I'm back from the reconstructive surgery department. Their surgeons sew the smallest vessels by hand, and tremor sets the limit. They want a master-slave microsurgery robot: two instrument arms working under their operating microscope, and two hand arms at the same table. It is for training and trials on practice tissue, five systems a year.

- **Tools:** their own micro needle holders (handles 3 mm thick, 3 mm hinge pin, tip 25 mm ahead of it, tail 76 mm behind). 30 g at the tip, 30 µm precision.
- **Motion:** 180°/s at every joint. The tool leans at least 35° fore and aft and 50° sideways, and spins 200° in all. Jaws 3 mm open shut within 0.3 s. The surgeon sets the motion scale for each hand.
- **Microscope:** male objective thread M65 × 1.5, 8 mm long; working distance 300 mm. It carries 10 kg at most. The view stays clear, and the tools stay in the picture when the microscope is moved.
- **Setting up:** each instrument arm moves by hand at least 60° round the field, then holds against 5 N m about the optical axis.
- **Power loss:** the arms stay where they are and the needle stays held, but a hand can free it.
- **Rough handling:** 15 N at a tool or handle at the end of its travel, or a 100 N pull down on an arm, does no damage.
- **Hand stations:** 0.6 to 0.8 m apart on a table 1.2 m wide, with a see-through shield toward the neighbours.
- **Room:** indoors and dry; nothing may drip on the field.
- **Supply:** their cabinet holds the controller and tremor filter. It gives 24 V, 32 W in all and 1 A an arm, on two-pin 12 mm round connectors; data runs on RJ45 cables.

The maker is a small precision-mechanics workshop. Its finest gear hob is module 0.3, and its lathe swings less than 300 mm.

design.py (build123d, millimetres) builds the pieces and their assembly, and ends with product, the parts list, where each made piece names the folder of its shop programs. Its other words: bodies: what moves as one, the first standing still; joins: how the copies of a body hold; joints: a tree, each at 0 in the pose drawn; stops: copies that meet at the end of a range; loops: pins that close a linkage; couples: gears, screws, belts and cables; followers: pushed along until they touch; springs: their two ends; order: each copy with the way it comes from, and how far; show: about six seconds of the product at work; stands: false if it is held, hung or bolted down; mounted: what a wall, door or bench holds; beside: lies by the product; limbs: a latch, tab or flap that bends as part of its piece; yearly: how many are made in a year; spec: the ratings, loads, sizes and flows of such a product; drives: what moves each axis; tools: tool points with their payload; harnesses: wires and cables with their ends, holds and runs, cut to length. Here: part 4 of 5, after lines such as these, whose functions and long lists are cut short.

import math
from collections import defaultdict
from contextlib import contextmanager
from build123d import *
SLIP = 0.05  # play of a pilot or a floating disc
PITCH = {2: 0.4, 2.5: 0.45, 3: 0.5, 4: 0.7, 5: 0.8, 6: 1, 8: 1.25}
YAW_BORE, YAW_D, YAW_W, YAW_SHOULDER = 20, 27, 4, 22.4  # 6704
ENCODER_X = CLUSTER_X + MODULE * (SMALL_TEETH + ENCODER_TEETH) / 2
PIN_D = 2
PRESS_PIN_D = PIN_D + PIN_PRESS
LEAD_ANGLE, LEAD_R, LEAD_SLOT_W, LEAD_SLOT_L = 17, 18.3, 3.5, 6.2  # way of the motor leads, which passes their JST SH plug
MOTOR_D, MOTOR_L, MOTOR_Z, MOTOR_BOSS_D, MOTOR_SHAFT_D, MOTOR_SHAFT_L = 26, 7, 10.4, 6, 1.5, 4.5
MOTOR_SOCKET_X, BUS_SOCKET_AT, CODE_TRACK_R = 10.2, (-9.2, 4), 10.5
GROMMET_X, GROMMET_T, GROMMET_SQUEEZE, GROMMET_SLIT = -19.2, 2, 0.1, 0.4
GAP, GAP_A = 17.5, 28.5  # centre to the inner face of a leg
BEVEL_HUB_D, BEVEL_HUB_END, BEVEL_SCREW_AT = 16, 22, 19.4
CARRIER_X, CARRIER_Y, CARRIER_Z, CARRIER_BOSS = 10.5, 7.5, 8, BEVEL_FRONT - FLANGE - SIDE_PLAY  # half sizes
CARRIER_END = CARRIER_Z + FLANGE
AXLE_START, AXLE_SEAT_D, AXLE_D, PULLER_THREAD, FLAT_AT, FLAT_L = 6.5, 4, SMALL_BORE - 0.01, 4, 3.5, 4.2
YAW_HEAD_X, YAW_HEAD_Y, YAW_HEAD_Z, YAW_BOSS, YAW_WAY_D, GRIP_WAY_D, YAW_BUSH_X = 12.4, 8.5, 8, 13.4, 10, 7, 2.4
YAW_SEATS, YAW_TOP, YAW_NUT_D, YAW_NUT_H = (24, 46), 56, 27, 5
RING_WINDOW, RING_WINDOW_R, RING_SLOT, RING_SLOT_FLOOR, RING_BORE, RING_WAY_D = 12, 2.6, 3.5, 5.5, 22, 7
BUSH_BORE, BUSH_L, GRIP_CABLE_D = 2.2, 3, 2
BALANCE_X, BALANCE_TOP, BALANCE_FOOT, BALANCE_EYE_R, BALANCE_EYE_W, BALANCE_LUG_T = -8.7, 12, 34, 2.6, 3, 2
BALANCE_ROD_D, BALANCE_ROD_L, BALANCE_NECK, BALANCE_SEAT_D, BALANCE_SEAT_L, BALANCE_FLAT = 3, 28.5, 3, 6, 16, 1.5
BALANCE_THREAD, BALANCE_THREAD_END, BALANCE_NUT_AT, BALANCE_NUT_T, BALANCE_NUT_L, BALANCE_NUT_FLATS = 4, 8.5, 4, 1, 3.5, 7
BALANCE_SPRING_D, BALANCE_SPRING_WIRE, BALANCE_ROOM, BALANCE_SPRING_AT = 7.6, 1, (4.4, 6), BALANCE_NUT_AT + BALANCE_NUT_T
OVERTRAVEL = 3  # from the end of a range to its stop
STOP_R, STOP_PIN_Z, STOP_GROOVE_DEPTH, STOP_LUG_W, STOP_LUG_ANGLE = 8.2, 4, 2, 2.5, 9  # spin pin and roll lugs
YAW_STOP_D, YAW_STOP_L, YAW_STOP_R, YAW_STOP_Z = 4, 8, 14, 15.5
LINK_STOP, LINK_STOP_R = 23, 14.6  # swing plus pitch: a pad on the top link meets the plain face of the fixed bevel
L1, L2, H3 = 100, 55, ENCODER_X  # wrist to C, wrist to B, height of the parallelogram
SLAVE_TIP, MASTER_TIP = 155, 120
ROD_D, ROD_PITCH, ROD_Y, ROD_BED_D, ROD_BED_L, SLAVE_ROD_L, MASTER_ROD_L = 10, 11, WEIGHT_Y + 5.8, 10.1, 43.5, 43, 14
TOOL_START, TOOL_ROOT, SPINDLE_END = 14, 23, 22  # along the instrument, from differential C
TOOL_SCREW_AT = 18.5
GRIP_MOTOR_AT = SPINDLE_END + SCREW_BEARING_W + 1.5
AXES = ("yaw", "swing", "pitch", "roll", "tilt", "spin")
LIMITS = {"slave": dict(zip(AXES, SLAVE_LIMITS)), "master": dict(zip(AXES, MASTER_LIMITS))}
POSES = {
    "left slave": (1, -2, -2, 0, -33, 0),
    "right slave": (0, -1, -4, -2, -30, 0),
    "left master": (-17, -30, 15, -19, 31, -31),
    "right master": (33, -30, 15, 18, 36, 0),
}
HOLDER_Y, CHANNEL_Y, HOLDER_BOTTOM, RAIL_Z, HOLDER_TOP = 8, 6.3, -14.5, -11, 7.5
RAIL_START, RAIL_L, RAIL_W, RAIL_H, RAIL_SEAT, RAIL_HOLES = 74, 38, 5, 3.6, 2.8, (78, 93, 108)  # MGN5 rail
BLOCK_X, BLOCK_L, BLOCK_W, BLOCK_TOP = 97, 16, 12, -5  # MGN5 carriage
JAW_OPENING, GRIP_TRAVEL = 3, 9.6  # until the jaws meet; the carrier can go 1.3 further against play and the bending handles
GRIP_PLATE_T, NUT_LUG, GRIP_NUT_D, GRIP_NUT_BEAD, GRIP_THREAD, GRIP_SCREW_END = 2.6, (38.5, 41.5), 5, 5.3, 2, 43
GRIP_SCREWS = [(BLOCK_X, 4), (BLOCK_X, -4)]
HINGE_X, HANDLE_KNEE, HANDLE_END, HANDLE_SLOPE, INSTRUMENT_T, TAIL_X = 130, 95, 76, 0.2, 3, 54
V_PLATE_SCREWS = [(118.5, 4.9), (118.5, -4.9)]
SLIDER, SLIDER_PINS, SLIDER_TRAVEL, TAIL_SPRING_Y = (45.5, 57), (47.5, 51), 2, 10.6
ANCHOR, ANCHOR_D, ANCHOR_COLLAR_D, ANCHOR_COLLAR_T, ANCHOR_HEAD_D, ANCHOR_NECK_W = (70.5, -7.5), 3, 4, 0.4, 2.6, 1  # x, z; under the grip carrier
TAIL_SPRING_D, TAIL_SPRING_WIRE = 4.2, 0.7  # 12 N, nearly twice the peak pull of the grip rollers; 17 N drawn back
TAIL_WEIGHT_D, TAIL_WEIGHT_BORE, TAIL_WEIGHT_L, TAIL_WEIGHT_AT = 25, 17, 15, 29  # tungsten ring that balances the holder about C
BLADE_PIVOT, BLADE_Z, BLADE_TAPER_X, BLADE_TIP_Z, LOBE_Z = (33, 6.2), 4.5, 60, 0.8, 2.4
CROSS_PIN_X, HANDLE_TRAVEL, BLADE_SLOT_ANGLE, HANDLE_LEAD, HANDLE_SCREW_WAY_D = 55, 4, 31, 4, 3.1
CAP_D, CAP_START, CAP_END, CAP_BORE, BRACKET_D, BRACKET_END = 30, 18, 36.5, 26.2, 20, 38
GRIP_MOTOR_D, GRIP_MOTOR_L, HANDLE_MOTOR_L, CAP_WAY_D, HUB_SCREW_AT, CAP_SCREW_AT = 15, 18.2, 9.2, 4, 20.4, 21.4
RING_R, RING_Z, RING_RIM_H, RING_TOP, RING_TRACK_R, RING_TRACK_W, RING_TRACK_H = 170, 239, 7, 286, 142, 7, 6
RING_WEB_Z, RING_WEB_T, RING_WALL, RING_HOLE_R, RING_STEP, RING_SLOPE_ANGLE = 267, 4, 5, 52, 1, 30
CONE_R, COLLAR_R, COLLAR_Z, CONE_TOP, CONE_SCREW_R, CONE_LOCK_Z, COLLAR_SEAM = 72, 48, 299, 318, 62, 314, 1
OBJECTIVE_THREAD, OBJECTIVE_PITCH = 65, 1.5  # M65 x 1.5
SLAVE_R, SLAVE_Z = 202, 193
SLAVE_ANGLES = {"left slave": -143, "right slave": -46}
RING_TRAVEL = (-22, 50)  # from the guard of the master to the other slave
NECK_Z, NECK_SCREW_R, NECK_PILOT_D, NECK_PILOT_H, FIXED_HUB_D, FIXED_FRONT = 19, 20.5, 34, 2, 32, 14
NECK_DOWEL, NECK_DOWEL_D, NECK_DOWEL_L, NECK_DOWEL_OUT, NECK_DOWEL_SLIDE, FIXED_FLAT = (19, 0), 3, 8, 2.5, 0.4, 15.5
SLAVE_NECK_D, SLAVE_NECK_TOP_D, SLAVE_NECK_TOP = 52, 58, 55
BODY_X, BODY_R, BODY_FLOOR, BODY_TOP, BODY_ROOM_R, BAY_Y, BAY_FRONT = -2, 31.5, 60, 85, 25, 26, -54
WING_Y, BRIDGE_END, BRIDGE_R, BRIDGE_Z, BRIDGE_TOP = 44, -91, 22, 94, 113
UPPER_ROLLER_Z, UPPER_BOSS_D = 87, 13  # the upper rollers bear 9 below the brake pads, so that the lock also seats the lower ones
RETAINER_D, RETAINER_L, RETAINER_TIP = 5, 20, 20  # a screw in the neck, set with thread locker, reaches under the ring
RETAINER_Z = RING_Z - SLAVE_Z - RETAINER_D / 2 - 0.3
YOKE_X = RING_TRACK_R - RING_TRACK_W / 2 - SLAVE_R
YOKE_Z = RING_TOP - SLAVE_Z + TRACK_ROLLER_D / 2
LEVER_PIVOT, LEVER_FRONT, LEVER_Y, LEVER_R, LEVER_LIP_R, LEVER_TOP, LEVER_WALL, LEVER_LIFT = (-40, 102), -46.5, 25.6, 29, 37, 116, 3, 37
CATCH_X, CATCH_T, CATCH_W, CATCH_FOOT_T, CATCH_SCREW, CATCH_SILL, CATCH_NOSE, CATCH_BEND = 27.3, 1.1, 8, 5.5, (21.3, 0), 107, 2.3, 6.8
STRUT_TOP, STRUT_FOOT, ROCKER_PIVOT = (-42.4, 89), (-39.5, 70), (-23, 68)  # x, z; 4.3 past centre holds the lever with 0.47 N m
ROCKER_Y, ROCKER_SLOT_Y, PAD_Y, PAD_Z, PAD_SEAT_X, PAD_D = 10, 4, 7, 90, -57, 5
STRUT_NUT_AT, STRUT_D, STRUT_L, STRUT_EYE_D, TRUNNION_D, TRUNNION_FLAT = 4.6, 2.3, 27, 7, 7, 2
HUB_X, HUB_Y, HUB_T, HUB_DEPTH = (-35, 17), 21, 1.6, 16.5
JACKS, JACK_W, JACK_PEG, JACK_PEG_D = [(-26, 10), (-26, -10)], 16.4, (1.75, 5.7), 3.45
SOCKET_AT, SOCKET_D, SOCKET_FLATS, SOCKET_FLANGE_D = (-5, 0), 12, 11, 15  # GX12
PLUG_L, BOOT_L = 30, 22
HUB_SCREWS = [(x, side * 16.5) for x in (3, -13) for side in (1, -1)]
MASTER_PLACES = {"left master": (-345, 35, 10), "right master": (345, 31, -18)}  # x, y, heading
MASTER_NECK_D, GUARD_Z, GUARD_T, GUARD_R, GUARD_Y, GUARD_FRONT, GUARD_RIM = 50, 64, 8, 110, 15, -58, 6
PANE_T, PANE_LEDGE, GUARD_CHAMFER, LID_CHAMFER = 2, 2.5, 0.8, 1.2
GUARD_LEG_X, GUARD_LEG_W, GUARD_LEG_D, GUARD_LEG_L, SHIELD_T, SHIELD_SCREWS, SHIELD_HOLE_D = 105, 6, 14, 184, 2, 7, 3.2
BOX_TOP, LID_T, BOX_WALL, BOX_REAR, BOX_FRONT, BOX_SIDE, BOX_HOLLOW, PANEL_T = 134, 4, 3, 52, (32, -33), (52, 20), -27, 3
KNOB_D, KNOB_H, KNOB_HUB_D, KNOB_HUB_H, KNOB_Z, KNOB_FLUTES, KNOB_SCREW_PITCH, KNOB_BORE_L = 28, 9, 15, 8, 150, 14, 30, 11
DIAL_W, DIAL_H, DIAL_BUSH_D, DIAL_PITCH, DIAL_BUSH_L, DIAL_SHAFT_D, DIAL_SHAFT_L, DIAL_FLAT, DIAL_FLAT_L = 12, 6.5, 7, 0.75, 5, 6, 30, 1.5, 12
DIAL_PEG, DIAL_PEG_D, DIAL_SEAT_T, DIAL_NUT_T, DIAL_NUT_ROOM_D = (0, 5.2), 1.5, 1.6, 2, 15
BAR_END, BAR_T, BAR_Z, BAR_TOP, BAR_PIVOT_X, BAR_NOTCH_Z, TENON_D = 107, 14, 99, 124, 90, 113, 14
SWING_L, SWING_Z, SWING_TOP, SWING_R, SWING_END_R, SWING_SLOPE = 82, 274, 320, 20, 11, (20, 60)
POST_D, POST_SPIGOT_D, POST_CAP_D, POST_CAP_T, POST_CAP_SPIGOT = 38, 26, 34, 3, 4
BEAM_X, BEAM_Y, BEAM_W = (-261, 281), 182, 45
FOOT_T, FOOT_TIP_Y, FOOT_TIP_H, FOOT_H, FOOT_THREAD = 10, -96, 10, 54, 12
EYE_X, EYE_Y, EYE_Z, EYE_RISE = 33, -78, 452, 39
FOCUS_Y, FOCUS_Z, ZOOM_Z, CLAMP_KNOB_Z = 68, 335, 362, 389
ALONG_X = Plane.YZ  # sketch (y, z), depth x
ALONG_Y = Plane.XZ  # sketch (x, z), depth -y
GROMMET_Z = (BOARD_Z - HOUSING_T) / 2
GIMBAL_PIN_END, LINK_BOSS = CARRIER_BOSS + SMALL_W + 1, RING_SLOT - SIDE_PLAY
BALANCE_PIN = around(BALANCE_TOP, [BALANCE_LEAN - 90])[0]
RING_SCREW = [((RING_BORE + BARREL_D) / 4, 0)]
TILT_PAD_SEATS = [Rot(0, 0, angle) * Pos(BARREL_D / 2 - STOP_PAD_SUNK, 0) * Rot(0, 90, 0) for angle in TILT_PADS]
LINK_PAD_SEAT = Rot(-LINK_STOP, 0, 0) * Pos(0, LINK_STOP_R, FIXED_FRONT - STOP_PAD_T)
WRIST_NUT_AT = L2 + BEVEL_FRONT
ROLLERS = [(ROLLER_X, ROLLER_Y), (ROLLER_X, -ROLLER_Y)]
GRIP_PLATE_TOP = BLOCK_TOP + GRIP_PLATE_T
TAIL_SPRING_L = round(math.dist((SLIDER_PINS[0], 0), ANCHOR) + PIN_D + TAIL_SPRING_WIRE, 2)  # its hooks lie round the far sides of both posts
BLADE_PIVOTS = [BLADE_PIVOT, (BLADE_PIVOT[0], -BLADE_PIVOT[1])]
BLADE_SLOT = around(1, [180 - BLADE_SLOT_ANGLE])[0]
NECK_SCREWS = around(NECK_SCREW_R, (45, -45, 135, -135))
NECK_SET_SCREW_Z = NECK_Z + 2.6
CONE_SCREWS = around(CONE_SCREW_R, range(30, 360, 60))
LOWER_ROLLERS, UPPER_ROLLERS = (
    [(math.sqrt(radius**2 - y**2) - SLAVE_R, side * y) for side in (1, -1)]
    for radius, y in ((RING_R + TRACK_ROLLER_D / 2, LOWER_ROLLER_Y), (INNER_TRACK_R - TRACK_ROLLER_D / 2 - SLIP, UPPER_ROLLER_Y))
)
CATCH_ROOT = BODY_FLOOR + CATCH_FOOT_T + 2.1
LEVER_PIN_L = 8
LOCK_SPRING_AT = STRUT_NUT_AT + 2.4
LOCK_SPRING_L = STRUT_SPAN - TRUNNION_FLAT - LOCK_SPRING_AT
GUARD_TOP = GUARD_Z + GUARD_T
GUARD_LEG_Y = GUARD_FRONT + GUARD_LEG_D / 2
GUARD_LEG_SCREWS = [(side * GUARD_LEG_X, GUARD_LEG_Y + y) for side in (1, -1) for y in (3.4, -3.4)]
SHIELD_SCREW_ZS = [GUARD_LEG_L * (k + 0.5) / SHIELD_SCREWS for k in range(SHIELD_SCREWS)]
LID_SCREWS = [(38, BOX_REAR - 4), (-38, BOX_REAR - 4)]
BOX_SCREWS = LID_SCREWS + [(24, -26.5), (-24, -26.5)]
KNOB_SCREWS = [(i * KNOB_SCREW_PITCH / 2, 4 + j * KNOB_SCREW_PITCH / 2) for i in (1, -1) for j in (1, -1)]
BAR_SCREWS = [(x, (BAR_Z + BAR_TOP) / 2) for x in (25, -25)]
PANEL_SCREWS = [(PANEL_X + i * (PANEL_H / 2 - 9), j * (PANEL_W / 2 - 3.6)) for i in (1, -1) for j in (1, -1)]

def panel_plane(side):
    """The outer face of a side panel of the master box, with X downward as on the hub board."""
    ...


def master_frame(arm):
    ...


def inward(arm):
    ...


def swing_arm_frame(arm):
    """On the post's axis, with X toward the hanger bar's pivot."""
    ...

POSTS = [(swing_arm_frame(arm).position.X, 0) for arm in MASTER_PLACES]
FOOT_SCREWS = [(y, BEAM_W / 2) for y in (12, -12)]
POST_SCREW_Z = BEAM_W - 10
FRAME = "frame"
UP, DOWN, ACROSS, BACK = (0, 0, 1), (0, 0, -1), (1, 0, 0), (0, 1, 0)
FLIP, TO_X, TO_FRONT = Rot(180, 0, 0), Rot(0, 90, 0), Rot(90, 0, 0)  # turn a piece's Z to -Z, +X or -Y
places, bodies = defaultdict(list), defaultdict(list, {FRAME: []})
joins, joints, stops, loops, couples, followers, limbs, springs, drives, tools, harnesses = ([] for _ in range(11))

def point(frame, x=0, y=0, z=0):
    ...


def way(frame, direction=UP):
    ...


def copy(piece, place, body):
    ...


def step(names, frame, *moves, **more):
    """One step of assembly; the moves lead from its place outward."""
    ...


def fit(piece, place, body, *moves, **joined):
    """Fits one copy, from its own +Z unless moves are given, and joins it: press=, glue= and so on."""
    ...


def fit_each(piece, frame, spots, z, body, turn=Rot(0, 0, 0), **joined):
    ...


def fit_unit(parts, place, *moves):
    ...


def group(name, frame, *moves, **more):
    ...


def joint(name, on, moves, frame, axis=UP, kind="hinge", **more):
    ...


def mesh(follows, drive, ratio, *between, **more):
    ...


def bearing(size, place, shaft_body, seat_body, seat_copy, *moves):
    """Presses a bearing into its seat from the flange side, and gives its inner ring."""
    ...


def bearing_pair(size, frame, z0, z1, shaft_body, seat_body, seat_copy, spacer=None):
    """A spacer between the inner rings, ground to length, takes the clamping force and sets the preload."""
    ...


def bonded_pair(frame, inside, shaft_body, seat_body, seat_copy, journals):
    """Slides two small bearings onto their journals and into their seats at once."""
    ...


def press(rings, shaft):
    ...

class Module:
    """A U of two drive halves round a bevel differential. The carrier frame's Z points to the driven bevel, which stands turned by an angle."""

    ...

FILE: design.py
def cross_carrier(piece, frame, body, shaft_body, *moves, stop_pin=False):
    """A carrier with its two output bearings; gives the carrier and the inner rings."""
    with group(body, frame, *moves):
        carrier = fit(piece, frame, body)
        if stop_pin:
            fit("Pin 2x10", frame * Pos(STOP_R, 0, STOP_PIN_Z), body, press=carrier)
        return carrier, bearing_pair("Output", frame, -CARRIER_END, CARRIER_END, shaft_body, body, carrier, "Output spacer")


class Arm:
    """Three modules, the parallelogram and the neck, set out from a base frame at the centre of A, whose Y points backward."""

    def __init__(self, name, base, base_body):
        self.name, self.base, self.base_body, self.slave = name, base, base_body, "slave" in name
        self.kind = name.split()[1]
        yaw, swing, pitch, roll, tilt, spin = POSES[name]
        self.yawed, self.pitch = base * Rot(0, 0, yaw), pitch
        self.wrist = self.yawed * Rot(swing, 0, 0) * Pos(0, 0, -H3) * Rot(pitch, 0, 0)
        self.rolled = self.wrist * Rot(0, roll, 0)
        self.link_frame = self.yawed * Rot(swing + pitch, 0, 0)
        rear, front = self.wrist * Pos(0, L2, 0) * Rot(0, 180, 0), self.rolled * Pos(0, -L1, 0)
        self.a = Module(name, "A", self.yawed * Rot(swing, 0, 0), self.yawed, -yaw)
        self.b = Module(name, "B", rear * Rot(pitch, 0, 0), rear * TO_FRONT, 90 - roll)
        self.c = Module(name, "C", front * TO_FRONT, front * Rot(tilt, 0, 0), spin - 90)
        self.spun = self.c.carrier_frame * Rot(0, 0, spin)
        self.tail = self.spun * Rot(0, 0, -50)
        self.tool = self.spun * Plane((0, 0, 0), x_dir=DOWN, z_dir=(0, -1, 0)).location
        self.gimbal, self.link, self.hand, self.grip, self.grip_rotor = (f"{name} {part}" for part in ("gimbal", "link", "tool", "grip", "grip rotor"))
        self.list_axes()

    def list_axes(self):
        a, b, c = self.a, self.b, self.c
        chain = [self.base_body, a.carrier, a.body, self.gimbal, c.body, c.carrier, self.hand]
        lines = [(self.yawed, UP), (self.yawed, ACROSS), (self.wrist, ACROSS), (self.wrist, BACK), (c.frame, ACROSS), (self.spun, UP)]
        pose, partner = dict(zip(AXES, POSES[self.name])), {"swing": "pitch", "pitch": "swing"}
        for (axis, limits), on, moves, line in zip(LIMITS[self.kind].items(), chain, chain[1:], lines):
            room = LINK_STOP - OVERTRAVEL - limits[1] - pose[partner[axis]] if axis in partner else 0
            first = {f"{self.name} {partner[axis]}": room} if room < 0 else {}
            if axis == "pitch" and not self.slave:  # C rises all the way to A only when it is level
                first[f"{self.name} roll"] = -pose["roll"]
            joint(f"{self.name} {axis}", on, moves, *line, range=[limit - pose[axis] for limit in limits], **({"after": first} if first else {}))
        joint(b.carrier, self.gimbal, b.carrier, b.carrier_frame)
        joint(f"{b.body} pivot", b.carrier, b.body, b.frame, ACROSS)
        joint(self.link, b.body, self.link, b.ring_frame)
        loops.append({"between": [self.link, a.carrier], "at": point(self.yawed), "axis": way(self.yawed, ACROSS)})

    def fit(self):
        a, b, c = self.a, self.b, self.c
        self.yaw_carrier = fit("Yaw carrier", self.yawed, a.carrier)
        self.yaw_bush = fit("Grip cable bush", self.yawed * Pos(YAW_BUSH_X, BUSH_L - YAW_HEAD_Y, 0) * TO_FRONT, a.carrier, press=self.yaw_carrier)
        self.bus_bush = fit("Cable bush", self.yawed * Pos(YAW_BUSH_X, 0, BUSH_L - YAW_HEAD_Z) * FLIP, a.carrier, press=self.yaw_carrier)
        stop_pin = fit("Pin 4x8", self.yawed * Pos(0, YAW_STOP_L - YAW_STOP_R, YAW_STOP_Z) * TO_FRONT, a.carrier, press=self.yaw_carrier)
        with group(f"{b.body} with link", self.link_frame, (0, 60, 0)):
            link_rings, rear_rings, rear_bevel = self.fit_module_b()
        with group(f"{a.body} ring", a.frame, point(Rot(self.pitch, 0, 0), z=-15), (0, 0, -120)):
            wrist_rings = self.fit_wrist()
            backward = self.rolled * Rot(-90, 0, 0)
            with group(f"{self.name} wrist spacer", backward):
                fit("Stop collar", backward, c.body, (0, 0, -20), press=fit("Wrist spacer", backward, c.body))
            eye = self.fit_balance()
        fit("Pin 2x8", eye * Pos(4, 0, 0) * Rot(0, -90, 0), a.carrier, press=self.yaw_carrier)
        a.fit_frames()
        a.fit_gears(self.yaw_carrier, link_rings)
        with group(f"{c.body} with shaft", self.wrist, (0, -120, 0)):
            shaft, front_bevel = self.fit_module_c()
        press(rear_rings + wrist_rings, shaft)
        fit("Bevel shim", self.rolled * Pos(0, L2 + CARRIER_END, 0) * Rot(-90, 0, 0), c.body)
        self.wrist_nut = fit("Wrist nut", self.rolled * Pos(0, WRIST_NUT_AT, 0) * Rot(-90, 0, 0), c.body)
        self.fit_bevel_screw(b, c.body)
        ground = self.fit_neck()
        if not self.slave:
            stops.extend({"joint": f"{self.name} yaw", "at": limit - POSES[self.name][0], "between": [stop_pin, ground]} for limit in LIMITS["master"]["yaw"])
        for half in a.halves + b.halves:
            half.fit_grommet()
        a.drive(f"{self.name} swing", f"{self.name} yaw", 1, ground)
        b.drive(f"{self.name} pitch", f"{self.name} roll", 1, rear_bevel)
        c.drive(f"{self.name} tilt", f"{self.name} spin", -1, front_bevel)

    def fit_balance(self):
        a, rod, seat_body = self.a, f"{self.name} balance rod", f"{self.name} balance seat"
        eye, foot = self.yawed * Pos(BALANCE_X, *BALANCE_PIN), a.frame * Pos(BALANCE_X, 0, -BALANCE_FOOT)
        _, y, z = point(eye.inverse() * foot)
        down_rod = eye * Rot(math.degrees(math.atan2(-y, z)), 0, 0)
        fit("Balance seat", down_rod * Pos(0, 0, math.hypot(y, z)) * TO_X, seat_body, (0, 0, -30))
        spring = fit("Slave balance spring" if self.slave else "Master balance spring", down_rod * Pos(0, 0, BALANCE_SPRING_AT), a.body, (0, 0, -30))
        with group(rod, down_rod, (0, 0, -40)):
            fit("Balance rod", down_rod, rod)
            fit("Balance nut", down_rod * Pos(0, 0, BALANCE_NUT_AT), rod)
        fit("Apron bead", a.ring_frame, a.body, (-20, 0, 0), glue=a.ring)
        joint(rod, a.carrier, rod, eye, ACROSS)
        joint(seat_body, rod, seat_body, down_rod * Pos(0, 0, math.hypot(y, z)), kind="slide")
        loops.append({"between": [seat_body, a.body], "at": point(foot), "axis": way(foot, ACROSS)})
        springs.append({"copy": spring, "from": [rod, point(down_rod, z=BALANCE_SPRING_AT)],
                        "to": [seat_body, point(down_rod, z=math.hypot(y, z) - BALANCE_FLAT)]})
        return eye

    def fit_module_b(self):
        b = self.b
        link = fit("Top link", self.link_frame, self.link)
        fit("Stop pad", self.link_frame * LINK_PAD_SEAT, self.link, glue=link)
        eyes = {side: self.link_frame * Rot(0, 90 * side, 0) * Pos(0, 0, YAW_BOSS) for side in (1, -1)}
        link_rings = {side: bearing("Small", eye, self.a.carrier, self.link, link, (0, 0, -8), (0, -30, 0)) for side, eye in eyes.items()}
        b.fit_ring([40 * v for v in way(b.ring_frame.inverse() * self.link_frame, BACK)])
        pin = fit("Link pin", b.ring_frame, self.link, glue=link)
        bonded_pair(b.ring_frame, LINK_BOSS, self.link, b.body, b.ring, [pin, pin])
        b.fit_frames()
        carrier, shaft_rings = cross_carrier("Roll carrier", b.carrier_frame, b.carrier, self.c.body)
        b.fit_gears(carrier)
        return link_rings, shaft_rings, self.fit_bevel(b, self.c.body)

    def fit_wrist(self):
        a = self.a
        a.fit_ring()
        through_window = point(Rot(-self.pitch, 0, 0), z=40)
        gimbal, shaft_rings = cross_carrier("Cross carrier", self.wrist * TO_FRONT, self.gimbal, self.c.body, through_window)
        pins = [fit("Gimbal pin", a.ring_frame * turn, self.gimbal, glue=gimbal) for turn in (FLIP, Rot(0, 0, 0))]
        bonded_pair(a.ring_frame, CARRIER_BOSS, self.gimbal, a.body, a.ring, pins)
        return shaft_rings

    def fit_module_c(self):
        c = self.c
        c.fit_ring()
        shaft = fit("Wrist shaft", self.rolled * Rot(-90, 0, 0), c.body, press=c.ring)
        for flat in TILT_PAD_SEATS:
            fit("Stop pad", c.ring_frame * flat, c.body, glue=c.ring)
        fit("Set screw M2.5x3", c.ring_frame * Pos(*RING_SCREW[0], FLAT_AT + 3), c.body)
        self.ring_bush = fit("Cable bush", c.frame * Pos(0, 0, RING_BORE / 2 + 2 - ENCODER_X), c.body, press=c.ring)
        c.fit_frames()
        for half in c.halves:
            half.fit_grommet()
        carrier, rings = cross_carrier("Cross carrier", c.carrier_frame, c.carrier, self.hand, stop_pin=True)
        c.fit_gears(carrier)
        press(rings, fit("Spindle", self.spun, self.hand, (0, 0, -60)))
        bevel = self.fit_bevel(c, self.hand)
        self.fit_bevel_screw(c, self.hand)
        (self.fit_holder if self.slave else self.fit_handle)()
        return shaft, bevel

    def fit_bevel(self, module, body):
        fit("Bevel shim", module.carrier_frame * Pos(0, 0, CARRIER_END), body)
        return fit("Driven bevel B" if module is self.b else "Driven bevel", module.carrier_frame * Rot(0, 0, module.turned), body)

    def fit_bevel_screw(self, module, body):
        fit("Set screw M2.5x4", module.carrier_frame * Rot(0, 0, module.turned) * Pos(FLAT_AT + 4, 0, BEVEL_SCREW_AT) * TO_X, body)

    def fit_neck(self):
        base, body, (lower, upper) = self.base, self.base_body, YAW_SEATS
        with group(f"{self.name} neck", base, (0, 0, 60)):
            neck_frame = base if self.slave else base * Rot(0, 0, 180)
            tube = fit("Slave neck" if self.slave else "Master neck", neck_frame, body)
            press(bearing_pair("Yaw", base, lower, upper + YAW_W, self.a.carrier, body, tube, "Yaw spacer"), self.yaw_carrier)
            fit("Pin 3x8", neck_frame * Pos(*NECK_DOWEL, NECK_Z - NECK_DOWEL_OUT), body, (0, 0, -20), press=tube)
            bevel = fit("Fixed bevel" if self.slave else "Master fixed bevel", neck_frame, body, (0, 0, -20))
            fit("Set screw M2.5x4", neck_frame * Pos(0, -FIXED_FLAT - 4, NECK_SET_SCREW_Z) * TO_FRONT, body)
        self.yaw_nut = fit("Yaw nut", self.yawed * Pos(0, 0, upper + YAW_W), self.a.carrier)
        return bevel

    def fit_screw_bearing(self, screw):
        parts = {"Screw bearing inner ring": self.grip_rotor, "Screw bearing outer ring": self.hand}
        joins.append([fit_unit(parts, self.spun * Pos(0, 0, SPINDLE_END))[0], screw, "glue"])

    def fit_holder(self):
        tool, hand, grip, slider_body = self.tool, self.hand, self.grip, f"{self.name} tail slider"
        with group(f"{self.name} holder", tool, (30, 0, 0)):
            holder = fit("Holder frame", tool, hand)
            fit_unit({"Guide rail": hand, "Guide carriage": grip}, tool)
            fit_each("Rail screw", tool, [(x, 0) for x in RAIL_HOLES[::2]], RAIL_Z + RAIL_SEAT, hand)
            with group(grip, tool):
                carrier = fit("Grip carrier", tool, grip)
                grip_nut = fit("Grip nut", tool * Pos(NUT_LUG[1], 0, 0) * Rot(0, -90, 0), grip, (0, 0, -10), (20, 0, 0), snap=carrier)
            fit_each("Flat screw M2x4", tool, GRIP_SCREWS, GRIP_PLATE_TOP, grip)
            slider = fit("U-slider", tool, slider_body)
            fit("Pin 2x16", tool * Pos(SLIDER_PINS[1], HOLDER_Y, 0) * TO_FRONT, slider_body, press=slider)
            fit("Screw M2x12", tool * Pos(SLIDER_PINS[0], CHANNEL_Y + 7, 0) * Rot(-90, 0, 0), slider_body)
            fit("Spring anchor", tool * Pos(ANCHOR[0], 0, ANCHOR[1]) * Rot(-90, 0, 0), hand, press=holder)
            to_anchor = Plane((SLIDER_PINS[0], TAIL_SPRING_Y, 0), x_dir=BACK, z_dir=(ANCHOR[0] - SLIDER_PINS[0], 0, ANCHOR[1]))
            hooked = tool * to_anchor.location * Rot(0, 0, 90) * Pos(0, 0, -(PIN_D + TAIL_SPRING_WIRE) / 2)
            spring = fit("Tail spring", hooked, hand, (0, -20, 0))
        fit("Set screw M2.5x4", tool * Pos(TOOL_SCREW_AT, 0, FLAT_AT + 4), hand)
        wheel = fit("Release wheel", self.spun * FLIP, self.grip_rotor, (0, 30, 0))
        with group(f"{self.name} grip screw", self.spun, (0, 0, 70)):
            screw = fit("Grip screw", self.spun * FLIP, self.grip_rotor, glue=wheel)
            self.fit_screw_bearing(screw)
        with group(f"{self.name} grip drive", self.spun):
            bracket = fit("Grip motor bracket", self.tail, hand)
            fit("Tail weight", self.tail * Pos(0, 0, TAIL_WEIGHT_AT), hand, glue=bracket)
            self.grip_motor = fit_unit({"Grip motor case": hand, "Grip motor rotor": self.grip_rotor}, self.spun * Pos(0, 0, GRIP_MOTOR_AT))
            joins.append([self.grip_motor[0], bracket, "glue"])
        fit("Set screw M2x2", self.tail * Pos((BEVEL_HUB_D - SLIP) / 2 + 2, 0, HUB_SCREW_AT) * TO_X, hand)

        hinge, jaws = tool * Pos(HINGE_X, 0, 0), [f"{self.name} jaw {k}" for k in (1, 2)]
        with group(f"{self.name} instrument", tool):
            halves = [fit("Instrument jaw", hinge * turn, jaw) for turn, jaw in zip((Rot(0, 0, 0), FLIP), jaws)]
            fit("Instrument hinge pin", hinge, jaws[0])
            bow = fit("Instrument bow", tool, hand)
        fit("V-plate", tool, hand, (45, 0, 0))
        fit_each("Flat screw M2x12", tool, V_PLATE_SCREWS, HOLDER_BOTTOM, hand, FLIP)
        rollers = [fit("Grip roller", tool * Pos(x, y), grip, (0, 2 * y, 0)) for x, y in ROLLERS]
        fit_each("Roller pin", tool, ROLLERS, 0, grip, glue=carrier)
        for jaw, half, roller, axis in zip(jaws, halves, rollers, (UP, DOWN)):  # the bow keeps each handle in its roller's groove
            joint(jaw, hand, jaw, hinge, axis, range=[-0.5, 5])
            followers.append({"joint": jaw, "between": [half, roller], "toward": -1})
        springs.append({"copy": bow, "from": [jaws[0], point(tool, HANDLE_END, 5.6)], "to": [jaws[1], point(tool, HANDLE_END, -5.6)]})
        springs.append({"copy": spring, "from": [slider_body, point(hooked)], "to": [hand, point(hooked, z=TAIL_SPRING_L)]})
        joint(slider_body, hand, slider_body, tool * Pos(TAIL_X, 0, 0), (-1, 0, 0), "slide", range=[0, SLIDER_TRAVEL])
        # 0.6 and 1.75 mNm through an M2 screw, which takes 0.27 mNm a newton and locks itself: the jaws shut in 0.25 s and press with 3 to 10 N
        self.drive_grip(GRIP_TRAVEL, PITCH[GRIP_THREAD], grip_nut, screw, rated=1.8, peak=6.5, speed=40)
        tools.append({"on": halves[0], "at": point(tool, SLAVE_TIP, -JAW_OPENING / 2), "payload_kg": 0.03})

    def fit_handle(self):
        tool, hand, grip = self.tool, self.hand, self.grip
        blades = [f"{self.name} blade {k}" for k in (1, 2)]
        with group(f"{self.name} handle", tool, (70, 0, 0)):
            body = fit("Handle body", tool, hand)
            screw, grip_nut = copy("Handle screw", self.spun * FLIP, self.grip_rotor), copy("Handle nut", tool, grip)
            step([screw, grip_nut], tool, (100, 0, 0))
            for blade, turn in zip(blades, (Rot(0, 0, 0), FLIP)):
                fit("Handle blade", tool * turn, blade, (0, 30, 0))
                joint(blade, hand, blade, tool * turn * Pos(*BLADE_PIVOT))
                loops.append({"between": [blade, grip], "type": "slot", "at": point(tool * turn, CROSS_PIN_X, 0, LOBE_Z + 1),
                              "axis": way(tool), "along": way(tool * turn, (*BLADE_SLOT, 0))})
            fit_each("Pin 2x14", tool, BLADE_PIVOTS, -7, hand, press=body)
            fit("Pin 2x14", tool * Pos(CROSS_PIN_X, 0, -7), grip, press=grip_nut)
        fit("Set screw M2.5x4", tool * Pos(TOOL_SCREW_AT, 0, FLAT_AT + 4), hand)
        self.fit_screw_bearing(screw)
        motor_seat = fit("Handle motor seat", self.tail, hand)
        fit("Set screw M2.5x4", self.tail * Pos((BEVEL_HUB_D - SLIP) / 2 + 4, 0, HUB_SCREW_AT) * TO_X, hand)
        self.grip_motor = fit_unit({"Handle motor case": hand, "Handle motor rotor": self.grip_rotor}, self.spun * Pos(0, 0, GRIP_MOTOR_AT))
        joins.append([self.grip_motor[0], motor_seat, "glue"])
        cap = self.c.carrier_frame * Rot(0, 0, 45)
        fit("Handle cap", cap, hand)
        fit("Set screw M2x2", cap * Pos((CAP_BORE - SLIP) / 2 + 2, 0, CAP_SCREW_AT) * TO_X, hand, (0, 0, 5))
        # 3 and 4.5 mNm through a screw of 55% efficiency
        self.drive_grip(HANDLE_TRAVEL, HANDLE_LEAD, grip_nut, screw, rated=2.5, peak=3.8, speed=40)

    def drive_grip(self, travel, lead, grip_nut, screw, **rating):
        joint(self.grip, self.hand, self.grip, self.tool * Pos(BLOCK_X if self.slave else CROSS_PIN_X, 0, 0), (-1, 0, 0), "slide", range=[0, travel])
        joint(self.grip_rotor, self.hand, self.grip_rotor, self.spun * Pos(0, 0, GRIP_MOTOR_AT), DOWN)
        mesh(self.grip_rotor, self.grip, 360 / lead, screw, grip_nut, **({} if self.slave else {"unit": True}))
        drives.append({"joint": self.grip, "by": self.grip_motor, **rating})

    def fit_hub(self, panel):
        """The hub board with its jacks and power socket, behind the outer face of a panel."""
        self.panel, body = panel, self.base_body
        with group(f"{self.name} hub", panel, (0, 0, -50)):
            self.hub = fit("Hub board", panel * Pos(0, 0, -HUB_DEPTH - HUB_T), body)
            self.jacks = fit_each("Data jack", panel, JACKS, 0, body, solder=self.hub)
            self.socket = fit("Power socket", panel * Pos(*SOCKET_AT), body, solder=self.hub)
        fit_each("Screw M2.5x6", panel, HUB_SCREWS, -HUB_DEPTH - HUB_T, body, FLIP)
        self.socket_nut = fit("Socket nut", panel * Pos(*SOCKET_AT), body)

def fit_slave(name, ring):
    frame, body = Rot(0, 0, SLAVE_ANGLES[name]) * Pos(SLAVE_R, 0, SLAVE_Z), f"{name} carriage"
    lever, rocker, strut, trunnion = (f"{name} {part}" for part in ("lever", "rocker", "strut", "sliding end"))
    at_pivot, at_rocker, at_top, at_foot = (frame * Pos(x, 0, z) for x, z in (LEVER_PIVOT, ROCKER_PIVOT, STRUT_TOP, STRUT_FOOT))
    lean = math.degrees(math.atan2(STRUT_FOOT[0] - STRUT_TOP[0], STRUT_TOP[1] - STRUT_FOOT[1]))
    down_strut = at_top * Rot(0, 180 - lean, 0)
    with group(body, frame, (0, 0, 25), (200, 0, 0)):
        carriage = fit("Ring carriage", frame, body)
        for (x, y), z in zip(LOWER_ROLLERS + UPPER_ROLLERS, (SLAVE_NECK_TOP, SLAVE_NECK_TOP, UPPER_ROLLER_Z, UPPER_ROLLER_Z)):
            fit_unit({"Roller stud": body, "Stud roller": body}, frame * Pos(x, y, z), (0, 0, -30))
        fit_unit({"Yoke roller hub": body, "Yoke roller": body}, frame * Pos(YOKE_X, 0, YOKE_Z) * TO_X, (60, 0, 0))
        fit("Pin 5x36", frame * Pos(BRIDGE_END, 0, YOKE_Z) * TO_X, body, (0, 0, -40), press=carriage)
    arm = Arm(name, frame * Rot(0, 0, -90), body)
    with group(f"{name} arm", frame, (0, 0, -16), (300, 0, 0)):
        arm.fit()
    fit_each("Screw M3x10", frame, NECK_SCREWS[:2], BODY_FLOOR, body)
    fit("Retaining screw", arm.base * Pos(0, -RETAINER_TIP - RETAINER_L, RETAINER_Z) * TO_FRONT, body, (0, 0, 20))
    with group(f"{name} lock", frame, (8, 0, 0), (0, 0, 70)):
        clevis = fit("Rocker clevis", frame, body)
        rocker_copy = fit("Rocker", frame, rocker)
        fit("Pin 3x26", at_rocker * Pos(0, 13, 0) * TO_FRONT, body, press=clevis)
        pads = [fit("Brake pad", frame * Pos(PAD_SEAT_X, y, PAD_Z) * TO_X, rocker, (0, 0, -10), press=rocker_copy) for y in (PAD_Y, -PAD_Y)]
        fit("Sliding end", at_foot * Rot(0, -90 - lean, 0) * TO_FRONT, trunnion)
    fit_each("Screw M3x12", frame, NECK_SCREWS[2:], BODY_FLOOR + 2, body)
    catch = fit("Lever catch", frame, body)
    fit("Screw M3x10", frame * Pos(*CATCH_SCREW, BODY_FLOOR + CATCH_FOOT_T), body, (0, 0, 60))
    pressed_in = {f"{name} catch": [round(2 * v, 3) for v in way(frame, (-1, 0, 0))]}
    with group(lever, frame, point(Rot(0, -lean, 0), z=10.2), (0, 0, 50), aside=pressed_in):
        hood = fit("Toggle lever", frame, lever)
        arm.base_body = lever
        arm.fit_hub(frame * Pos(0, 0, LEVER_TOP))
        with group(strut, down_strut):
            fit("Guide rod", down_strut, strut)
            fit("Adjusting nut", down_strut * Pos(0, 0, STRUT_NUT_AT), strut)
            spring = fit("Lock spring", down_strut * Pos(0, 0, LOCK_SPRING_AT), strut)
        fit("Pin 4x50", at_top * Pos(0, 25, 0) * TO_FRONT, lever, (0, 0, 60), press=hood)
    for side in (1, -1):
        fit("Lever pin", at_pivot * Rot(90 * side, 0, 0) * Pos(0, 0, BODY_R - LEVER_PIN_L - 0.5), body, press=carriage)

    travel = [inward(name) * angle for angle in RING_TRAVEL]
    release = {f"{name} catch": CATCH_BEND}
    limbs.append({"name": f"{name} catch", "of": catch, "box": [[CATCH_SCREW[0], -CATCH_W, CATCH_ROOT], [LEVER_LIP_R, CATCH_W, LEVER_TOP]],
                  "at": point(frame, CATCH_X - CATCH_T / 2, 0, CATCH_ROOT), "axis": way(frame, (0, -1, 0)), "range": [0, CATCH_BEND]})
    joint(f"{name} ring travel", FRAME, body, Pos(0, 0, RING_TOP), range=sorted(travel), after={**release, lever: LEVER_LIFT}, holds_by=[pads[0], ring])
    # Down, the lever lies past centre on its stop and under its catch; up, a hand holds it
    joint(lever, body, lever, at_pivot, (0, -1, 0), range=[0, LEVER_LIFT], after=release, holds_by=[catch, hood])
    joint(rocker, body, rocker, at_rocker, BACK, range=[0, 2])
    joint(strut, lever, strut, at_top, BACK)
    joint(trunnion, strut, trunnion, at_foot * Rot(0, -lean, 0), kind="slide")
    loops.append({"between": [trunnion, rocker], "at": point(at_foot), "axis": way(frame, BACK)})
    followers.append({"joint": rocker, "between": [pads[0], ring], "toward": -1})
    stops.append({"joint": lever, "at": 0, "between": [hood, carriage]})
    springs.append({"copy": spring, "from": [strut, point(down_strut, z=LOCK_SPRING_AT)],
                    "to": [trunnion, point(down_strut, z=LOCK_SPRING_AT + LOCK_SPRING_L)]})
    return arm


def fit_master(name):
    frame, side, lid_top = master_frame(name), inward(name), BOX_TOP + LID_T
    arm = Arm(name, frame, FRAME)
    knob, arm.dial_seat = f"{name} knob", frame * Pos(0, 0, BOX_TOP - LID_T)
    bar = frame * Pos(0, BOX_REAR + BAR_T / 2, 0) * Rot(0, 0, 90 - 90 * side)
    with group(name, frame, (0, -300, 0)):
        arm.fit()
        guard = fit("Guard frame", frame, FRAME)
        fit_each("Screw M3x10", frame, NECK_SCREWS, GUARD_Z + 5, FRAME)
        fit("Master box", frame, FRAME)
        fit_each("Flat screw M2.5x12", frame, BOX_SCREWS, GUARD_Z, FRAME, FLIP)
        for piece in ("Front pane", "Rear pane"):
            fit(piece, frame * Pos(0, 0, GUARD_TOP - PANE_T), FRAME, glue=guard)
            fit(piece, frame * Pos(0, 0, GUARD_TOP) * Rot(0, 180, 0), FRAME, (0, 0, -40), glue=guard)
        legs = [frame * Pos(k * GUARD_LEG_X, GUARD_LEG_Y, GUARD_Z - GUARD_LEG_L) * Rot(0, 0, 90 - 90 * k) for k in (1, -1)]
        for leg in legs:
            fit("Guard leg", leg, FRAME, (0, 0, -20))
        fit_each("Flat screw M2.5x12", frame, GUARD_LEG_SCREWS, GUARD_TOP, FRAME)
        fit("Guard shield", frame * Pos(0, 0, GUARD_Z - GUARD_LEG_L), FRAME, (0, 200, 0))
        for leg in legs:
            fit_each("Button screw M2.5x6", leg * ALONG_X.location, [(0, z) for z in SHIELD_SCREW_ZS], GUARD_LEG_W / 2 + SHIELD_T, FRAME)
        panel, blank = (frame * panel_plane(k).location for k in (side, -side))
        with group(f"{name} panel", panel):
            fit("Connector panel", panel, FRAME)
            arm.fit_hub(panel)
        fit_each("Flat screw M2.5x6", panel, PANEL_SCREWS, 0, FRAME)
        fit("Blank panel", blank, FRAME)
        fit_each("Flat screw M2.5x6", blank, PANEL_SCREWS, 0, FRAME)
        with group(f"{name} lid", frame):
            fit("Master lid", frame * Pos(0, 0, BOX_TOP), FRAME)
            with group(f"{name} dial", frame, (0, 0, -45)):
                fit("Knob plate", frame * Pos(0, 0, BOX_TOP), FRAME)
                arm.dial = fit_unit({"Dial body": FRAME, "Dial shaft": knob}, arm.dial_seat, (0, 0, -45))
                fit("Dial nut", arm.dial_seat * Pos(0, 0, DIAL_SEAT_T), FRAME)
            fit_each("Flat screw M2.5x8", frame, KNOB_SCREWS, lid_top, FRAME)
            fit("Knob", frame * Pos(0, 0, KNOB_Z), knob)
            fit("Set screw M3x6", frame * Pos(0, -DIAL_FLAT - 6, KNOB_Z + KNOB_HUB_H / 2) * TO_FRONT, knob)
        fit_each("Flat screw M2.5x8", frame, LID_SCREWS, lid_top, FRAME)
        fit("Hanger bar", bar, FRAME)
        fit_each("Screw M4x20", frame * ALONG_Y.location, BAR_SCREWS, -BOX_REAR - BAR_T, FRAME, FLIP)
    fit("Screw M6x20", bar * Pos(BAR_PIVOT_X, 0, BAR_TOP), FRAME)
    joint(knob, FRAME, knob, arm.dial_seat, holds_by=arm.dial)
    return arm


def fit_stand():
    frame = Pos(0, BEAM_Y, 0)
    with group("stand", frame, (0, 450, 0)):
        fit("Beam", frame, FRAME)
        for x, face, turn in ((BEAM_X[0] - FOOT_T, BEAM_X[0] - FOOT_T, FLIP), (BEAM_X[1], BEAM_X[1] + FOOT_T, Rot(0, 0, 0))):
            fit("Foot", frame * ALONG_X.offset(x).location, FRAME, (0, 70, 0))
            fit_each("Screw M6x20", frame * ALONG_X.location, FOOT_SCREWS, face, FRAME, turn)
        fit_each("Post", frame, POSTS, 0, FRAME)
        fit_each("Screw M8x25", frame, POSTS, POST_SCREW_Z, FRAME, FLIP)
        for name in MASTER_PLACES:
            fit("Swing arm", swing_arm_frame(name), FRAME, (0, 0, 60))
        fit_each("Post cap", frame, POSTS, SWING_TOP, FRAME)
        fit_each("Flat screw M6x20", frame, POSTS, SWING_TOP + POST_CAP_T + 1, FRAME)
        return {name: fit_master(name) for name in MASTER_PLACES}


def fit_microscope():
    origin, to_left = Pos(0, 0, 0), Rot(0, -90, 0)
    parts = [("arm", origin), ("body", origin), ("tilt joint", origin),
             ("clamp knob", Pos(0, -42, CLAMP_KNOB_Z) * TO_FRONT), ("clamp knob", Pos(0, -48, 428) * TO_FRONT)]
    for side, outward in ((1, TO_X), (-1, to_left)):
        eye = Pos(side * EYE_X, EYE_Y, EYE_Z) * Rot(90 - EYE_RISE, 0, 0)
        parts += [("cheek", Pos(side * 33.5, 0, 0)), ("prism housing", eye), ("eyepiece", eye * Rot(0, 0, 180 if side > 0 else -60)),
                  ("zoom knob", Pos(side * 37.2, -3, ZOOM_Z) * outward), ("focus knob", Pos(side * 30, FOCUS_Y, FOCUS_Z) * outward)]
    step([copy(f"Microscope {part}", place, FRAME) for part, place in parts], origin)
    fit("Cone adapter", origin, FRAME, (0, 0, -30))
    fit("Set screw M4x10", Pos(0, OBJECTIVE_THREAD / 2 + 10, CONE_LOCK_Z) * Rot(-90, 0, 0), FRAME, (0, 0, 18))
    ring = fit("Suspension ring", origin, FRAME, (0, 0, -40))
    fit_each("Screw M4x10", origin, CONE_SCREWS, RING_WEB_Z - RING_WEB_T, FRAME, FLIP)
    return ring


def lay_out_practice():
    dish = fit("Practice dish", Pos(0, 0, 0), FRAME, (0, -200, 0))
    pad_copy = fit("Practice pad", Pos(-4, -8, 8), FRAME, (0, -200, 0), rests=dish)
    return [dish, pad_copy, fit("Loose forceps", Pos(-17, -79, 0) * Rot(0, 0, -26), FRAME, (0, -200, 0)),
            fit("Loose scissors", Pos(-34, -110, 0) * Rot(0, 0, -21), FRAME, (0, -200, 0))]


suspension = fit_microscope()
arms = {name: fit_slave(name, suspension) for name in SLAVE_ANGLES}
arms |= fit_stand()
practice = lay_out_practice()


# ================================================================ wiring
# The controller cabinet is left out: its isolated supply gives each arm 24 V, 1 A on a power cable of its own, and shuts down on overload.
# Its stop button and watchdog open all four; the arms are balanced, and stay where they are. On the hub board the rail passes a slow 1 A
# fuse, and it runs with the RS-485 pair from joint board to joint board; each steps it down to 5 V, 80 mA, and on to 3.3 V.
# An arm draws 0.4 A at rated torque and 0.62 A in a fast move; the controller allows 0.9 A.
# A joint motor (0.18 A, limited to 0.49 A) hangs on the DRV8870 of its joint board by two leads, and that board carries the encoder's
# scanner. The grip motor (limited to 0.22 A) and its 5 V encoder reach the DRV8870 and the timer inputs of the hub board by the grip cable.
# The encoder under a master's knob pulls two inputs of its hub board to ground by three wires.
# The blue cables chain the four hubs, the last of which ends the line by its switch, and the grey one leads to the controller.
BUS_CORES = [("+24V", "brown", 0.62), ("GND", "black", 0.62), ("BUS_A", "orange", 0.03), ("BUS_B", "green", 0.03)]
GRIP_CORES = [("M1", "red", 0.18), ("M2", "blue", 0.18), ("+5V", "orange", 0.01), ("GND", "black", 0.01), ("ENC_A", "yellow", 0.01),
              ("ENC_B", "green", 0.01)]
DIAL_CORES = [("DIAL_A", "yellow", 0.001), ("GND", "black", 0.001), ("DIAL_B", "green", 0.001)]
ALIKE = "both sockets carry the same line, so either may take either plug"
STUB = 3.9  # wire between a bus plug and its grommet
MOTOR_CORES = [("M2", "green", 0.49), ("M1", "red", 0.49)]  # sized for a stalled motor


def end(on, by, frame, **more):
    return {"on": on, "by": by, "at": point(frame), "out": way(frame), "row": way(frame, BACK), **more}


def hold(bush):
    piece, number = bush.split("-")
    place = places[piece][int(number) - 1]
    return {"by": bush, "at": point(place, z=BUSH_L / 2), "along": way(place)}


def window_hold(module, side, back):
    half = module.halves[side < 0]
    at = point(half.centre, GROMMET_X + GROMMET_T / 2, side * back * BUS_SOCKET_AT[1], GROMMET_Z)
    return {"by": half.grommet, "at": at, "along": way(module.frame)}


def lead(frame, *spots):
    return [point(frame, *spot) for spot in spots]


def loom(name, after, a, b, cores, size, runs, **holds):
    wires = [[net, f"a.{pin}", f"b.{pin}", f"{size} flex {colour}", amps] for pin, (net, colour, amps) in enumerate(cores, 1)]
    harnesses.append({"name": name, "after": after, "ends": {"a": a, "b": b}, "holds": holds, "runs": runs, "wires": wires})


def jacketed(name, after, a, b, cores, kind, d, runs, **holds):
    pinned = [[net, str(pin), str(pin), colour, amps] for pin, (net, colour, amps) in enumerate(cores, 1)]
    harnesses.append({"name": name, "after": after, "ends": {"a": a, "b": b}, "holds": holds, "runs": runs,
                      "cables": [{"kind": kind, "d": d, "from": "a", "to": "b", "cores": pinned}]})


def bus_socket(module, side, back):
    """The socket of a half that lies toward the module's +Y (back = 1) or -Y.
    It is plugged and checked while the encoder unit lies open, before that slides onto its ring."""
    half = module.halves[side < 0]
    return {"board": half.board, "ref": "J2" if side * back < 0 else "J3", "keyed": ALIKE, "after": half.on_bench}


def wire_arm(arm):
    a, b, c, name = arm.a, arm.b, arm.c, arm.name

    def bus(label, after, start, finish, *runs, **holds):
        loom(f"{name} bus {label}", after, start, finish, BUS_CORES, "AWG30", list(runs), **holds)

    for module in (a, b, c):
        for half in module.halves:
            radial = half.centre * Rot(0, 0, LEAD_ANGLE)
            via = [*lead(radial, (LEAD_R - 0.6, 0, 11), (LEAD_R, 0, 4), (LEAD_R, 0, -3)), point(half.centre, 19, 2.5, -7.8)]
            loom(f"{half.name} motor", half.last_inside, end(half.motor[0], "lead", radial * Pos(MOTOR_D / 2, 0, 12.4) * TO_X, pitch=0.8),
                 {"board": half.board, "ref": "J1"}, MOTOR_CORES, "AWG32", [{"via": ["a", 33, *via, "b"], "cover": "sleeve"}])
        x, (first, second) = module.gap - 8.7, {"A": (-1, -1), "B": (1, -1), "C": (1, 1)}[module.letter]
        y = 8.5 if module is a else 4  # in A, between the balance strut and the apron
        via = lead(module.frame, (x, 4 * first, -29), (x - 4, y * first, -26), (4 - x, y * second, -26), (-x, 4 * second, -29))
        bus(f"across {module.letter}", module.halves[1].last_bolt, bus_socket(module, 1, first), bus_socket(module, -1, second),
            ["a", {"A": 60, "B": 44, "C": 36}[module.letter], *via, "b"])

    slack = [(8, 17, 80), (-10, 12, 72), (-10, -4, 76), (-2, 0, 66)] if arm.slave else [(0, 10, 100), (0, 30, 112), (0, 8, 118), (-2, 0, 80)]
    via = lead(arm.base, *slack, (-2, 0, 50)) + lead(arm.yawed, (-1.5, 1, 10))
    bus("to A", arm.yaw_nut, {"board": arm.hub, "ref": "J4", "fitted_in_place": True}, bus_socket(a, 1, 1),
        {"via": ["a", 165 if arm.slave else 215, *via, "yaw"], "cover": "sleeve"},
        {"via": ["yaw", 41, *lead(a.frame, (3, 2, -17), (17, 4, -21)), "window"], "cover": "sleeve"}, ["window", STUB, "b"],
        yaw=hold(arm.bus_bush), window=window_hold(a, 1, 1))
    via = lead(a.frame, (-19.8, 5, -26), (-18, 12, -21)) + lead(arm.link_frame, (-14, 27, -20)) + lead(b.frame, (8.8, -10, -23))
    bus("A to B", arm.wrist_nut, bus_socket(a, -1, 1), bus_socket(b, 1, -1),
        ["a", STUB, "out"], {"via": ["out", 67, *via, "window"], "cover": "sleeve"}, ["window", STUB, "b"],
        out=window_hold(a, -1, 1), window=window_hold(b, 1, -1))
    # C's lead is threaded through the wrist shaft, and plugs into a socket that is stuck to the gear frame in the open back of B
    rear, pair = b.halves[1], b.frame * Pos(2 - GAP, 15, -21) * Rot(-37, 0, 0)
    socket, plug = (end(rear.gear_frame, "PicoBlade 4", pair * turn) for turn in (FLIP, Rot(0, 0, 0)))
    bus("B tail", arm.wrist_nut, bus_socket(b, -1, 1), {**socket, "mates": f"{name} bus B to C.a", "after": rear.last_bolt},
        ["a", STUB, "out"], ["out", 18, *lead(b.frame, (-10, 6, -26)), "b"], out=window_hold(b, -1, 1))
    via = lead(b.frame, (-12, 22, -11), (-5, 28, -3)) + lead(arm.wrist, (0, 73, 0), (0, 15, 0), (0, -40, 0))
    bus("B to C", arm.wrist_nut, {**plug, "mates": f"{name} bus B tail.b", "fitted_in_place": True}, bus_socket(c, 1, -1),
        {"via": ["a", 182, *via, "ring"], "cover": "sleeve"}, ["ring", 24, *lead(c.frame, (4.4, -2, -25.5), (8.8, -4, -30)), "b"], ring=hold(arm.ring_bush))

    tail = arm.spun * Pos(0, 0, GRIP_MOTOR_AT + (GRIP_MOTOR_L if arm.slave else HANDLE_MOTOR_L))
    down = lead(arm.base, *[(-x, y, z - 3) for x, y, z in slack], (2, 0, 50)) + lead(arm.yawed, (2, 3, 14), (2.4, 1.5, 4))
    arch = [166, point(arm.yawed, 0, -30, -2), point(tail, z=22)] if arm.slave else [185, point(arm.yawed, 0, -45, 6), point(tail, 0, 8, 32)]
    jacketed(f"{name} grip cable", arm.yaw_nut, {"board": arm.hub, "ref": "J5", "fitted_in_place": True}, end(arm.grip_motor[0], "mould", tail),
             GRIP_CORES, f"6xAWG32 {'black' if arm.slave else 'white'} flex robot cable", GRIP_CABLE_D,
             [["a", 165 if arm.slave else 210, *down, "way"], ["way", *arch, "b"]], way=hold(arm.yaw_bush))
    if not arm.slave:
        side = inward(name)
        lugs = end(arm.dial[0], "solder", arm.dial_seat * Pos(-side * DIAL_W / 2, 0, 1.5 - DIAL_H) * Rot(0, -90 * side, 0), pitch=2.5)
        via = lead(arm.base, (-22 * side, 4, 123), (-22 * side, -10, 116), (0, -10, 114), (12 * side, -3, 121))
        loom(f"{name} dial", arm.socket_nut, {"board": arm.hub, "ref": "J6"}, lugs, DIAL_CORES, "AWG30", [["a", 85, *via, "b"]])


def data_plug(name, jack, piece="Data plug"):
    arm = arms[name]
    place = arm.panel * Pos(*JACKS[jack])
    return end(arm.jacks[jack], "RJ45", place * Pos(0, 0, PLUG_L), drawn=fit(piece, place, arm.base_body, snap=arm.jacks[jack]), keyed=ALIKE)


def power_plug(name):
    arm = arms[name]
    place = arm.panel * Pos(*SOCKET_AT)
    parts = [copy("Power plug", place, arm.base_body), copy("Plug boot", place * Pos(0, 0, PLUG_L), arm.base_body)]
    step(parts, place, (0, 0, 20))
    return end(arm.socket, "M12 2", place * Pos(0, 0, PLUG_L + BOOT_L), drawn=parts[1])


def to_cabinet(at, out):
    return {"by": "open", "at": at, "out": out}


def cable(name, kind, a, length, via, b):
    harnesses.append({"name": name, "ends": {"a": a, "b": b}, "runs": [["a", length, *via, "b"]], "cables": [{**kind, "from": "a", "to": "b"}]})


def wire_outside():
    blue, grey = ({"kind": f"{colour} Cat6 slim", "d": 4, "amps": 0.03} for colour in ("blue", "grey"))
    cores = [["VIN", "1", "1", "red", 1], ["GND", "2", "2", "black", 1]]
    white, black = ({"kind": f"2x0.25 {colour} cable", "d": 3.6, "cores": cores} for colour in ("white", "black"))
    forward = (0, -1, 0)
    cable("left master to left slave", blue, data_plug("left master", 0), 820,
          [(-232, 45, 298), (-212, 95, 250), (-222, 135, 180), (-262, 150, 100), (-245, 148, 62), (-215, 138, 100), (-212, 105, 190),
           (-214, 55, 262), (-195, -15, 320), (-163, -74, 364)], data_plug("left slave", 1))
    cable("left slave to right slave", blue, data_plug("left slave", 0), 750,
          [(-146, -88, 372), (-139, 10, 325), (-120, 70, 296), (-60, 115, 292), (30, 110, 292), (82, 40, 300), (86, -70, 360), (100, -115, 372)],
          data_plug("right slave", 1))
    cable("right slave to right master", blue, data_plug("right slave", 0), 640,
          [(146, -98, 373), (176, -50, 362), (195, 0, 290), (200, 30, 190), (205, 60, 135), (212, 90, 180), (218, 65, 265), (240, 46, 307)],
          data_plug("right master", 1))
    cable("controller line", grey, data_plug("left master", 1, "Controller plug"), 390,
          [(-238, 20, 305), (-208, 65, 268), (-196, 130, 190), (-190, 175, 80)], to_cabinet((-190, 225, 50), forward))
    for name, side in (("left master", -1), ("right master", 1)):
        cable(f"{name} power", black, power_plug(name), 340, [(222 * side, 34, 284), (200 * side, 90, 230), (180 * side, 172, 80)],
              to_cabinet((180 * side, 225, 50), forward))
    cable("left slave power", white, power_plug("left slave"), 480,
          [(-161, -95, 405), (-151, -20, 384), (-108, 60, 392), (-80, 142, 414), (-70, 160, 470)], to_cabinet((-70, 152, 545), DOWN))
    cable("right slave power", white, power_plug("right slave"), 450,
          [(126, -128, 392), (110, -90, 408), (99, -10, 418), (50, 100, 432), (0, 152, 480)], to_cabinet((-10, 152, 545), DOWN))
    cable("microscope light", {"kind": "black fibre", "d": 6}, end("Microscope body-1", "lead", Pos(-20, 46, 409) * Rot(-90, 0, 0)), 255,
          [(-20, 90, 415), (-20, 116, 445), (-20, 110, 490), (-8, 99, 516), (18, 96, 537)], to_cabinet((48, 96, 580), (-0.5, 0, -0.87)))


for each_arm in arms.values():
    wire_arm(each_arm)
wire_outside()


# ================================================================ pieces
SATIN = {"material": "aluminium 6061-T6", "finish": "anodised aluminium"}
BRIGHT = {"material": "aluminium 6061-T6", "finish": "aluminium"}
BLACK = {"material": "aluminium 6061-T6", "finish": "black anodised aluminium"}
HARD = {"material": "aluminium 7075-T6", "finish": "anodised aluminium"}
STAINLESS = {"material": "stainless steel 303", "finish": "stainless steel"}
HARDENED = {"material": "stainless steel 420", "finish": "stainless steel"}
BRONZE = {"material": "phosphor bronze", "finish": "bronze"}
ACETAL = {"material": "acetal (POM)", "finish": "white plastic"}
BLACK_ACETAL = {"material": "acetal (POM)", "finish": "black plastic"}
BLUE_ACETAL = {"material": "acetal (POM)", "finish": "#1f3fa8 plastic"}
RUBBER = {"material": "rubber EPDM", "finish": "black rubber"}
SPRING_WIRE = {"material": "stainless steel 304", "finish": "stainless steel"}
CLEAR_SHEET = {"material": "acrylic", "finish": "clear"}
SILICONE = {"material": "silicone", "finish": "black rubber"}
LAMINATE = {"material": "FR4", "finish": "green plastic"}
MOTOR = "flat coreless DC motor 2607 SR, 12 V 3 mNm"
HANDLE_MOTOR = "flat coreless DC motor 2607 SR with encoder, 12 V 3 mNm"
GRIP_MOTOR = "coreless DC motor 1516 SR with ball bearings and encoder, 12 V 0.6 mNm"
INPUT_GEAR = "anti-backlash spur gear m0.3 z134, 4.5 wide, bore 12"
HANDLE_SCREW = "steep lead screw 3 x 4 with polymer nut"
INSTRUMENT = "micro needle holder"
MICROSCOPE = "binocular operating microscope, 300 mm objective"
DIAL = "rotary encoder EC11 with solder lugs, 20 detents, M7 bush, flatted shaft 6 x 30"
ROD_GRAMS = 0.0185 * math.pi / 4 * ROD_D**2  # a millimetre


def made(kind, *names):
    return {name: {"folder": name.lower().replace(" ", "_").replace("-", "_"), **kind} for name in names}


def bought(name, finish, material, grams, **more):
    return {"bought": name, "finish": finish, "material": material, "grams": grams, **more}


def thread(d, start, end, pitch=None, male=False):
    return {"male": male, "d": d, "pitch": pitch or PITCH[d], "from": start, "to": end}


def axial_thread(d, span, pitch=None, male=False):
    return [thread(d, (0, 0, span[0]), (0, 0, span[1]), pitch, male)]


pieces = {
    **made(
        SATIN,
        "Gear frame", "Gear cover", "Encoder housing", "Motor plate", "Cross carrier", "Connector ring A",
        "Connector ring C", "Top link", "Yaw carrier", "Roll carrier", "Holder frame", "Grip carrier", "Release wheel",
        "Grip motor bracket", "Handle body", "Handle blade", "Handle motor seat", "Handle cap", "Slave neck", "Master neck",
        "Ring carriage", "Toggle lever", "Rocker clevis", "Rocker", "Guard frame", "Guard leg", "Master box", "Blank panel",
        "Connector panel", "Master lid", "Knob plate", "Knob", "Swing arm", "Beam", "Foot",
    ),
    **made(BRIGHT, "Suspension ring", "Cone adapter", "Post", "Post cap"),
    **made(BLACK, "Hanger bar"),
    **made(
        STAINLESS,
        "Reduction shaft", "Cluster spacer", "Encoder shaft", "Short axle", "Short axle spacer", "Half pin", "Balance nut", "Spring anchor",
        "Long axle spacer", "Output spacer", "Yaw nut", "Yaw spacer", "Link spacer", "Wrist shaft", "Wrist spacer",
        "Bevel shim", "Spindle", "Connector ring B", "Counterweight", "Grip screw", "Roller pin",
        "U-slider", "Guide rod", "Sliding end", "Axle shim", "Gimbal pin", "Link pin", "Lever pin",
        "Driven bevel", "Driven bevel B", "Fixed bevel", "Master fixed bevel",
    ),
    **made(BRONZE, "Balance rod"),
    **made(HARDENED, "Long axle"),
    **made(HARD, "V-plate", "Lever catch"),
    **made(BLACK_ACETAL, "Stop collar"),
    **made(RUBBER, "Stop pad"),
    **made(ACETAL, "Grip nut", "Grip roller", "Balance seat", "Small gear"),
    **made(BLUE_ACETAL, "Side bevel", "Side bevel A"),
    **made(SPRING_WIRE, "Tail spring", "Lock spring", "Mesh spring"),
    **made(SPRING_WIRE | {"material": "stainless spring steel 301"}, "Slave balance spring", "Master balance spring"),
    **made(SILICONE, "Window grommet"),
    **made(CLEAR_SHEET, "Front pane", "Rear pane", "Guard shield"),
    **made(LAMINATE, "Joint board", "Hub board"),
    "Screw M2x5": {"bought": "ISO4762 M2x5", "finish": "stainless steel"},
    "Screw M2x10": {"bought": "ISO4762 M2x10", "finish": "stainless steel"},
    "Screw M2x12": {"bought": "ISO4762 M2x12", "finish": "stainless steel"},
    "Screw M2.5x6": {"bought": "ISO4762 M2.5x6"},
    "Screw M2.5x20": {"bought": "ISO4762 M2.5x20"},
    "Screw M3x10": {"bought": "ISO4762 M3x10"},
    "Screw M3x12": {"bought": "ISO4762 M3x12"},
    "Screw M4x10": {"bought": "ISO4762 M4x10"},
    "Screw M4x20": {"bought": "ISO4762 M4x20"},
    "Screw M6x20": {"bought": "ISO4762 M6x20"},
    "Screw M8x25": {"bought": "ISO4762 M8x25"},
    "Flat screw M2x4": {"bought": "ISO10642 M2x4", "finish": "stainless steel"},
    "Flat screw M2x12": {"bought": "ISO10642 M2x12", "finish": "stainless steel"},
    "Flat screw M2.5x6": {"bought": "ISO10642 M2.5x6", "finish": "stainless steel"},
    "Flat screw M2.5x8": {"bought": "ISO10642 M2.5x8", "finish": "stainless steel"},
    "Flat screw M2.5x12": {"bought": "ISO10642 M2.5x12", "finish": "stainless steel"},
    "Flat screw M6x20": {"bought": "ISO10642 M6x20", "finish": "stainless steel"},
    "Button screw M2.5x6": {"bought": "ISO7380 M2.5x6", "finish": "stainless steel"},
    "Set screw M2x2": {"bought": "ISO4026 M2x2"},
    "Set screw M2.5x3": {"bought": "ISO4026 M2.5x3"},
    "Set screw M2.5x4": {"bought": "ISO4026 M2.5x4"},
    "Set screw M3x6": {"bought": "ISO4026 M3x6"},
    "Set screw M4x10": {"bought": "ISO4026 M4x10"},
    "Retaining screw": {"bought": "ISO4026 M5x20"},
    **{f"Pin 2x{n}": bought(f"hardened and ground pin {PRESS_PIN_D} x {n}", "steel", "stainless steel 420", n / 40) for n in (8, 10, 14, 16)},
    "Pin 3x8": {"bought": "ISO2338 3x8"},
    "Pin 3x26": {"bought": "ISO2338 3x26"},
    "Pin 4x8": {"bought": "ISO2338 4x8"},
    "Pin 4x50": {"bought": "ISO2338 4x50"},
    "Pin 5x36": {"bought": "ISO2338 5x36"},
    "Wrist nut": {"bought": "ISO4035 M8x0.75"},
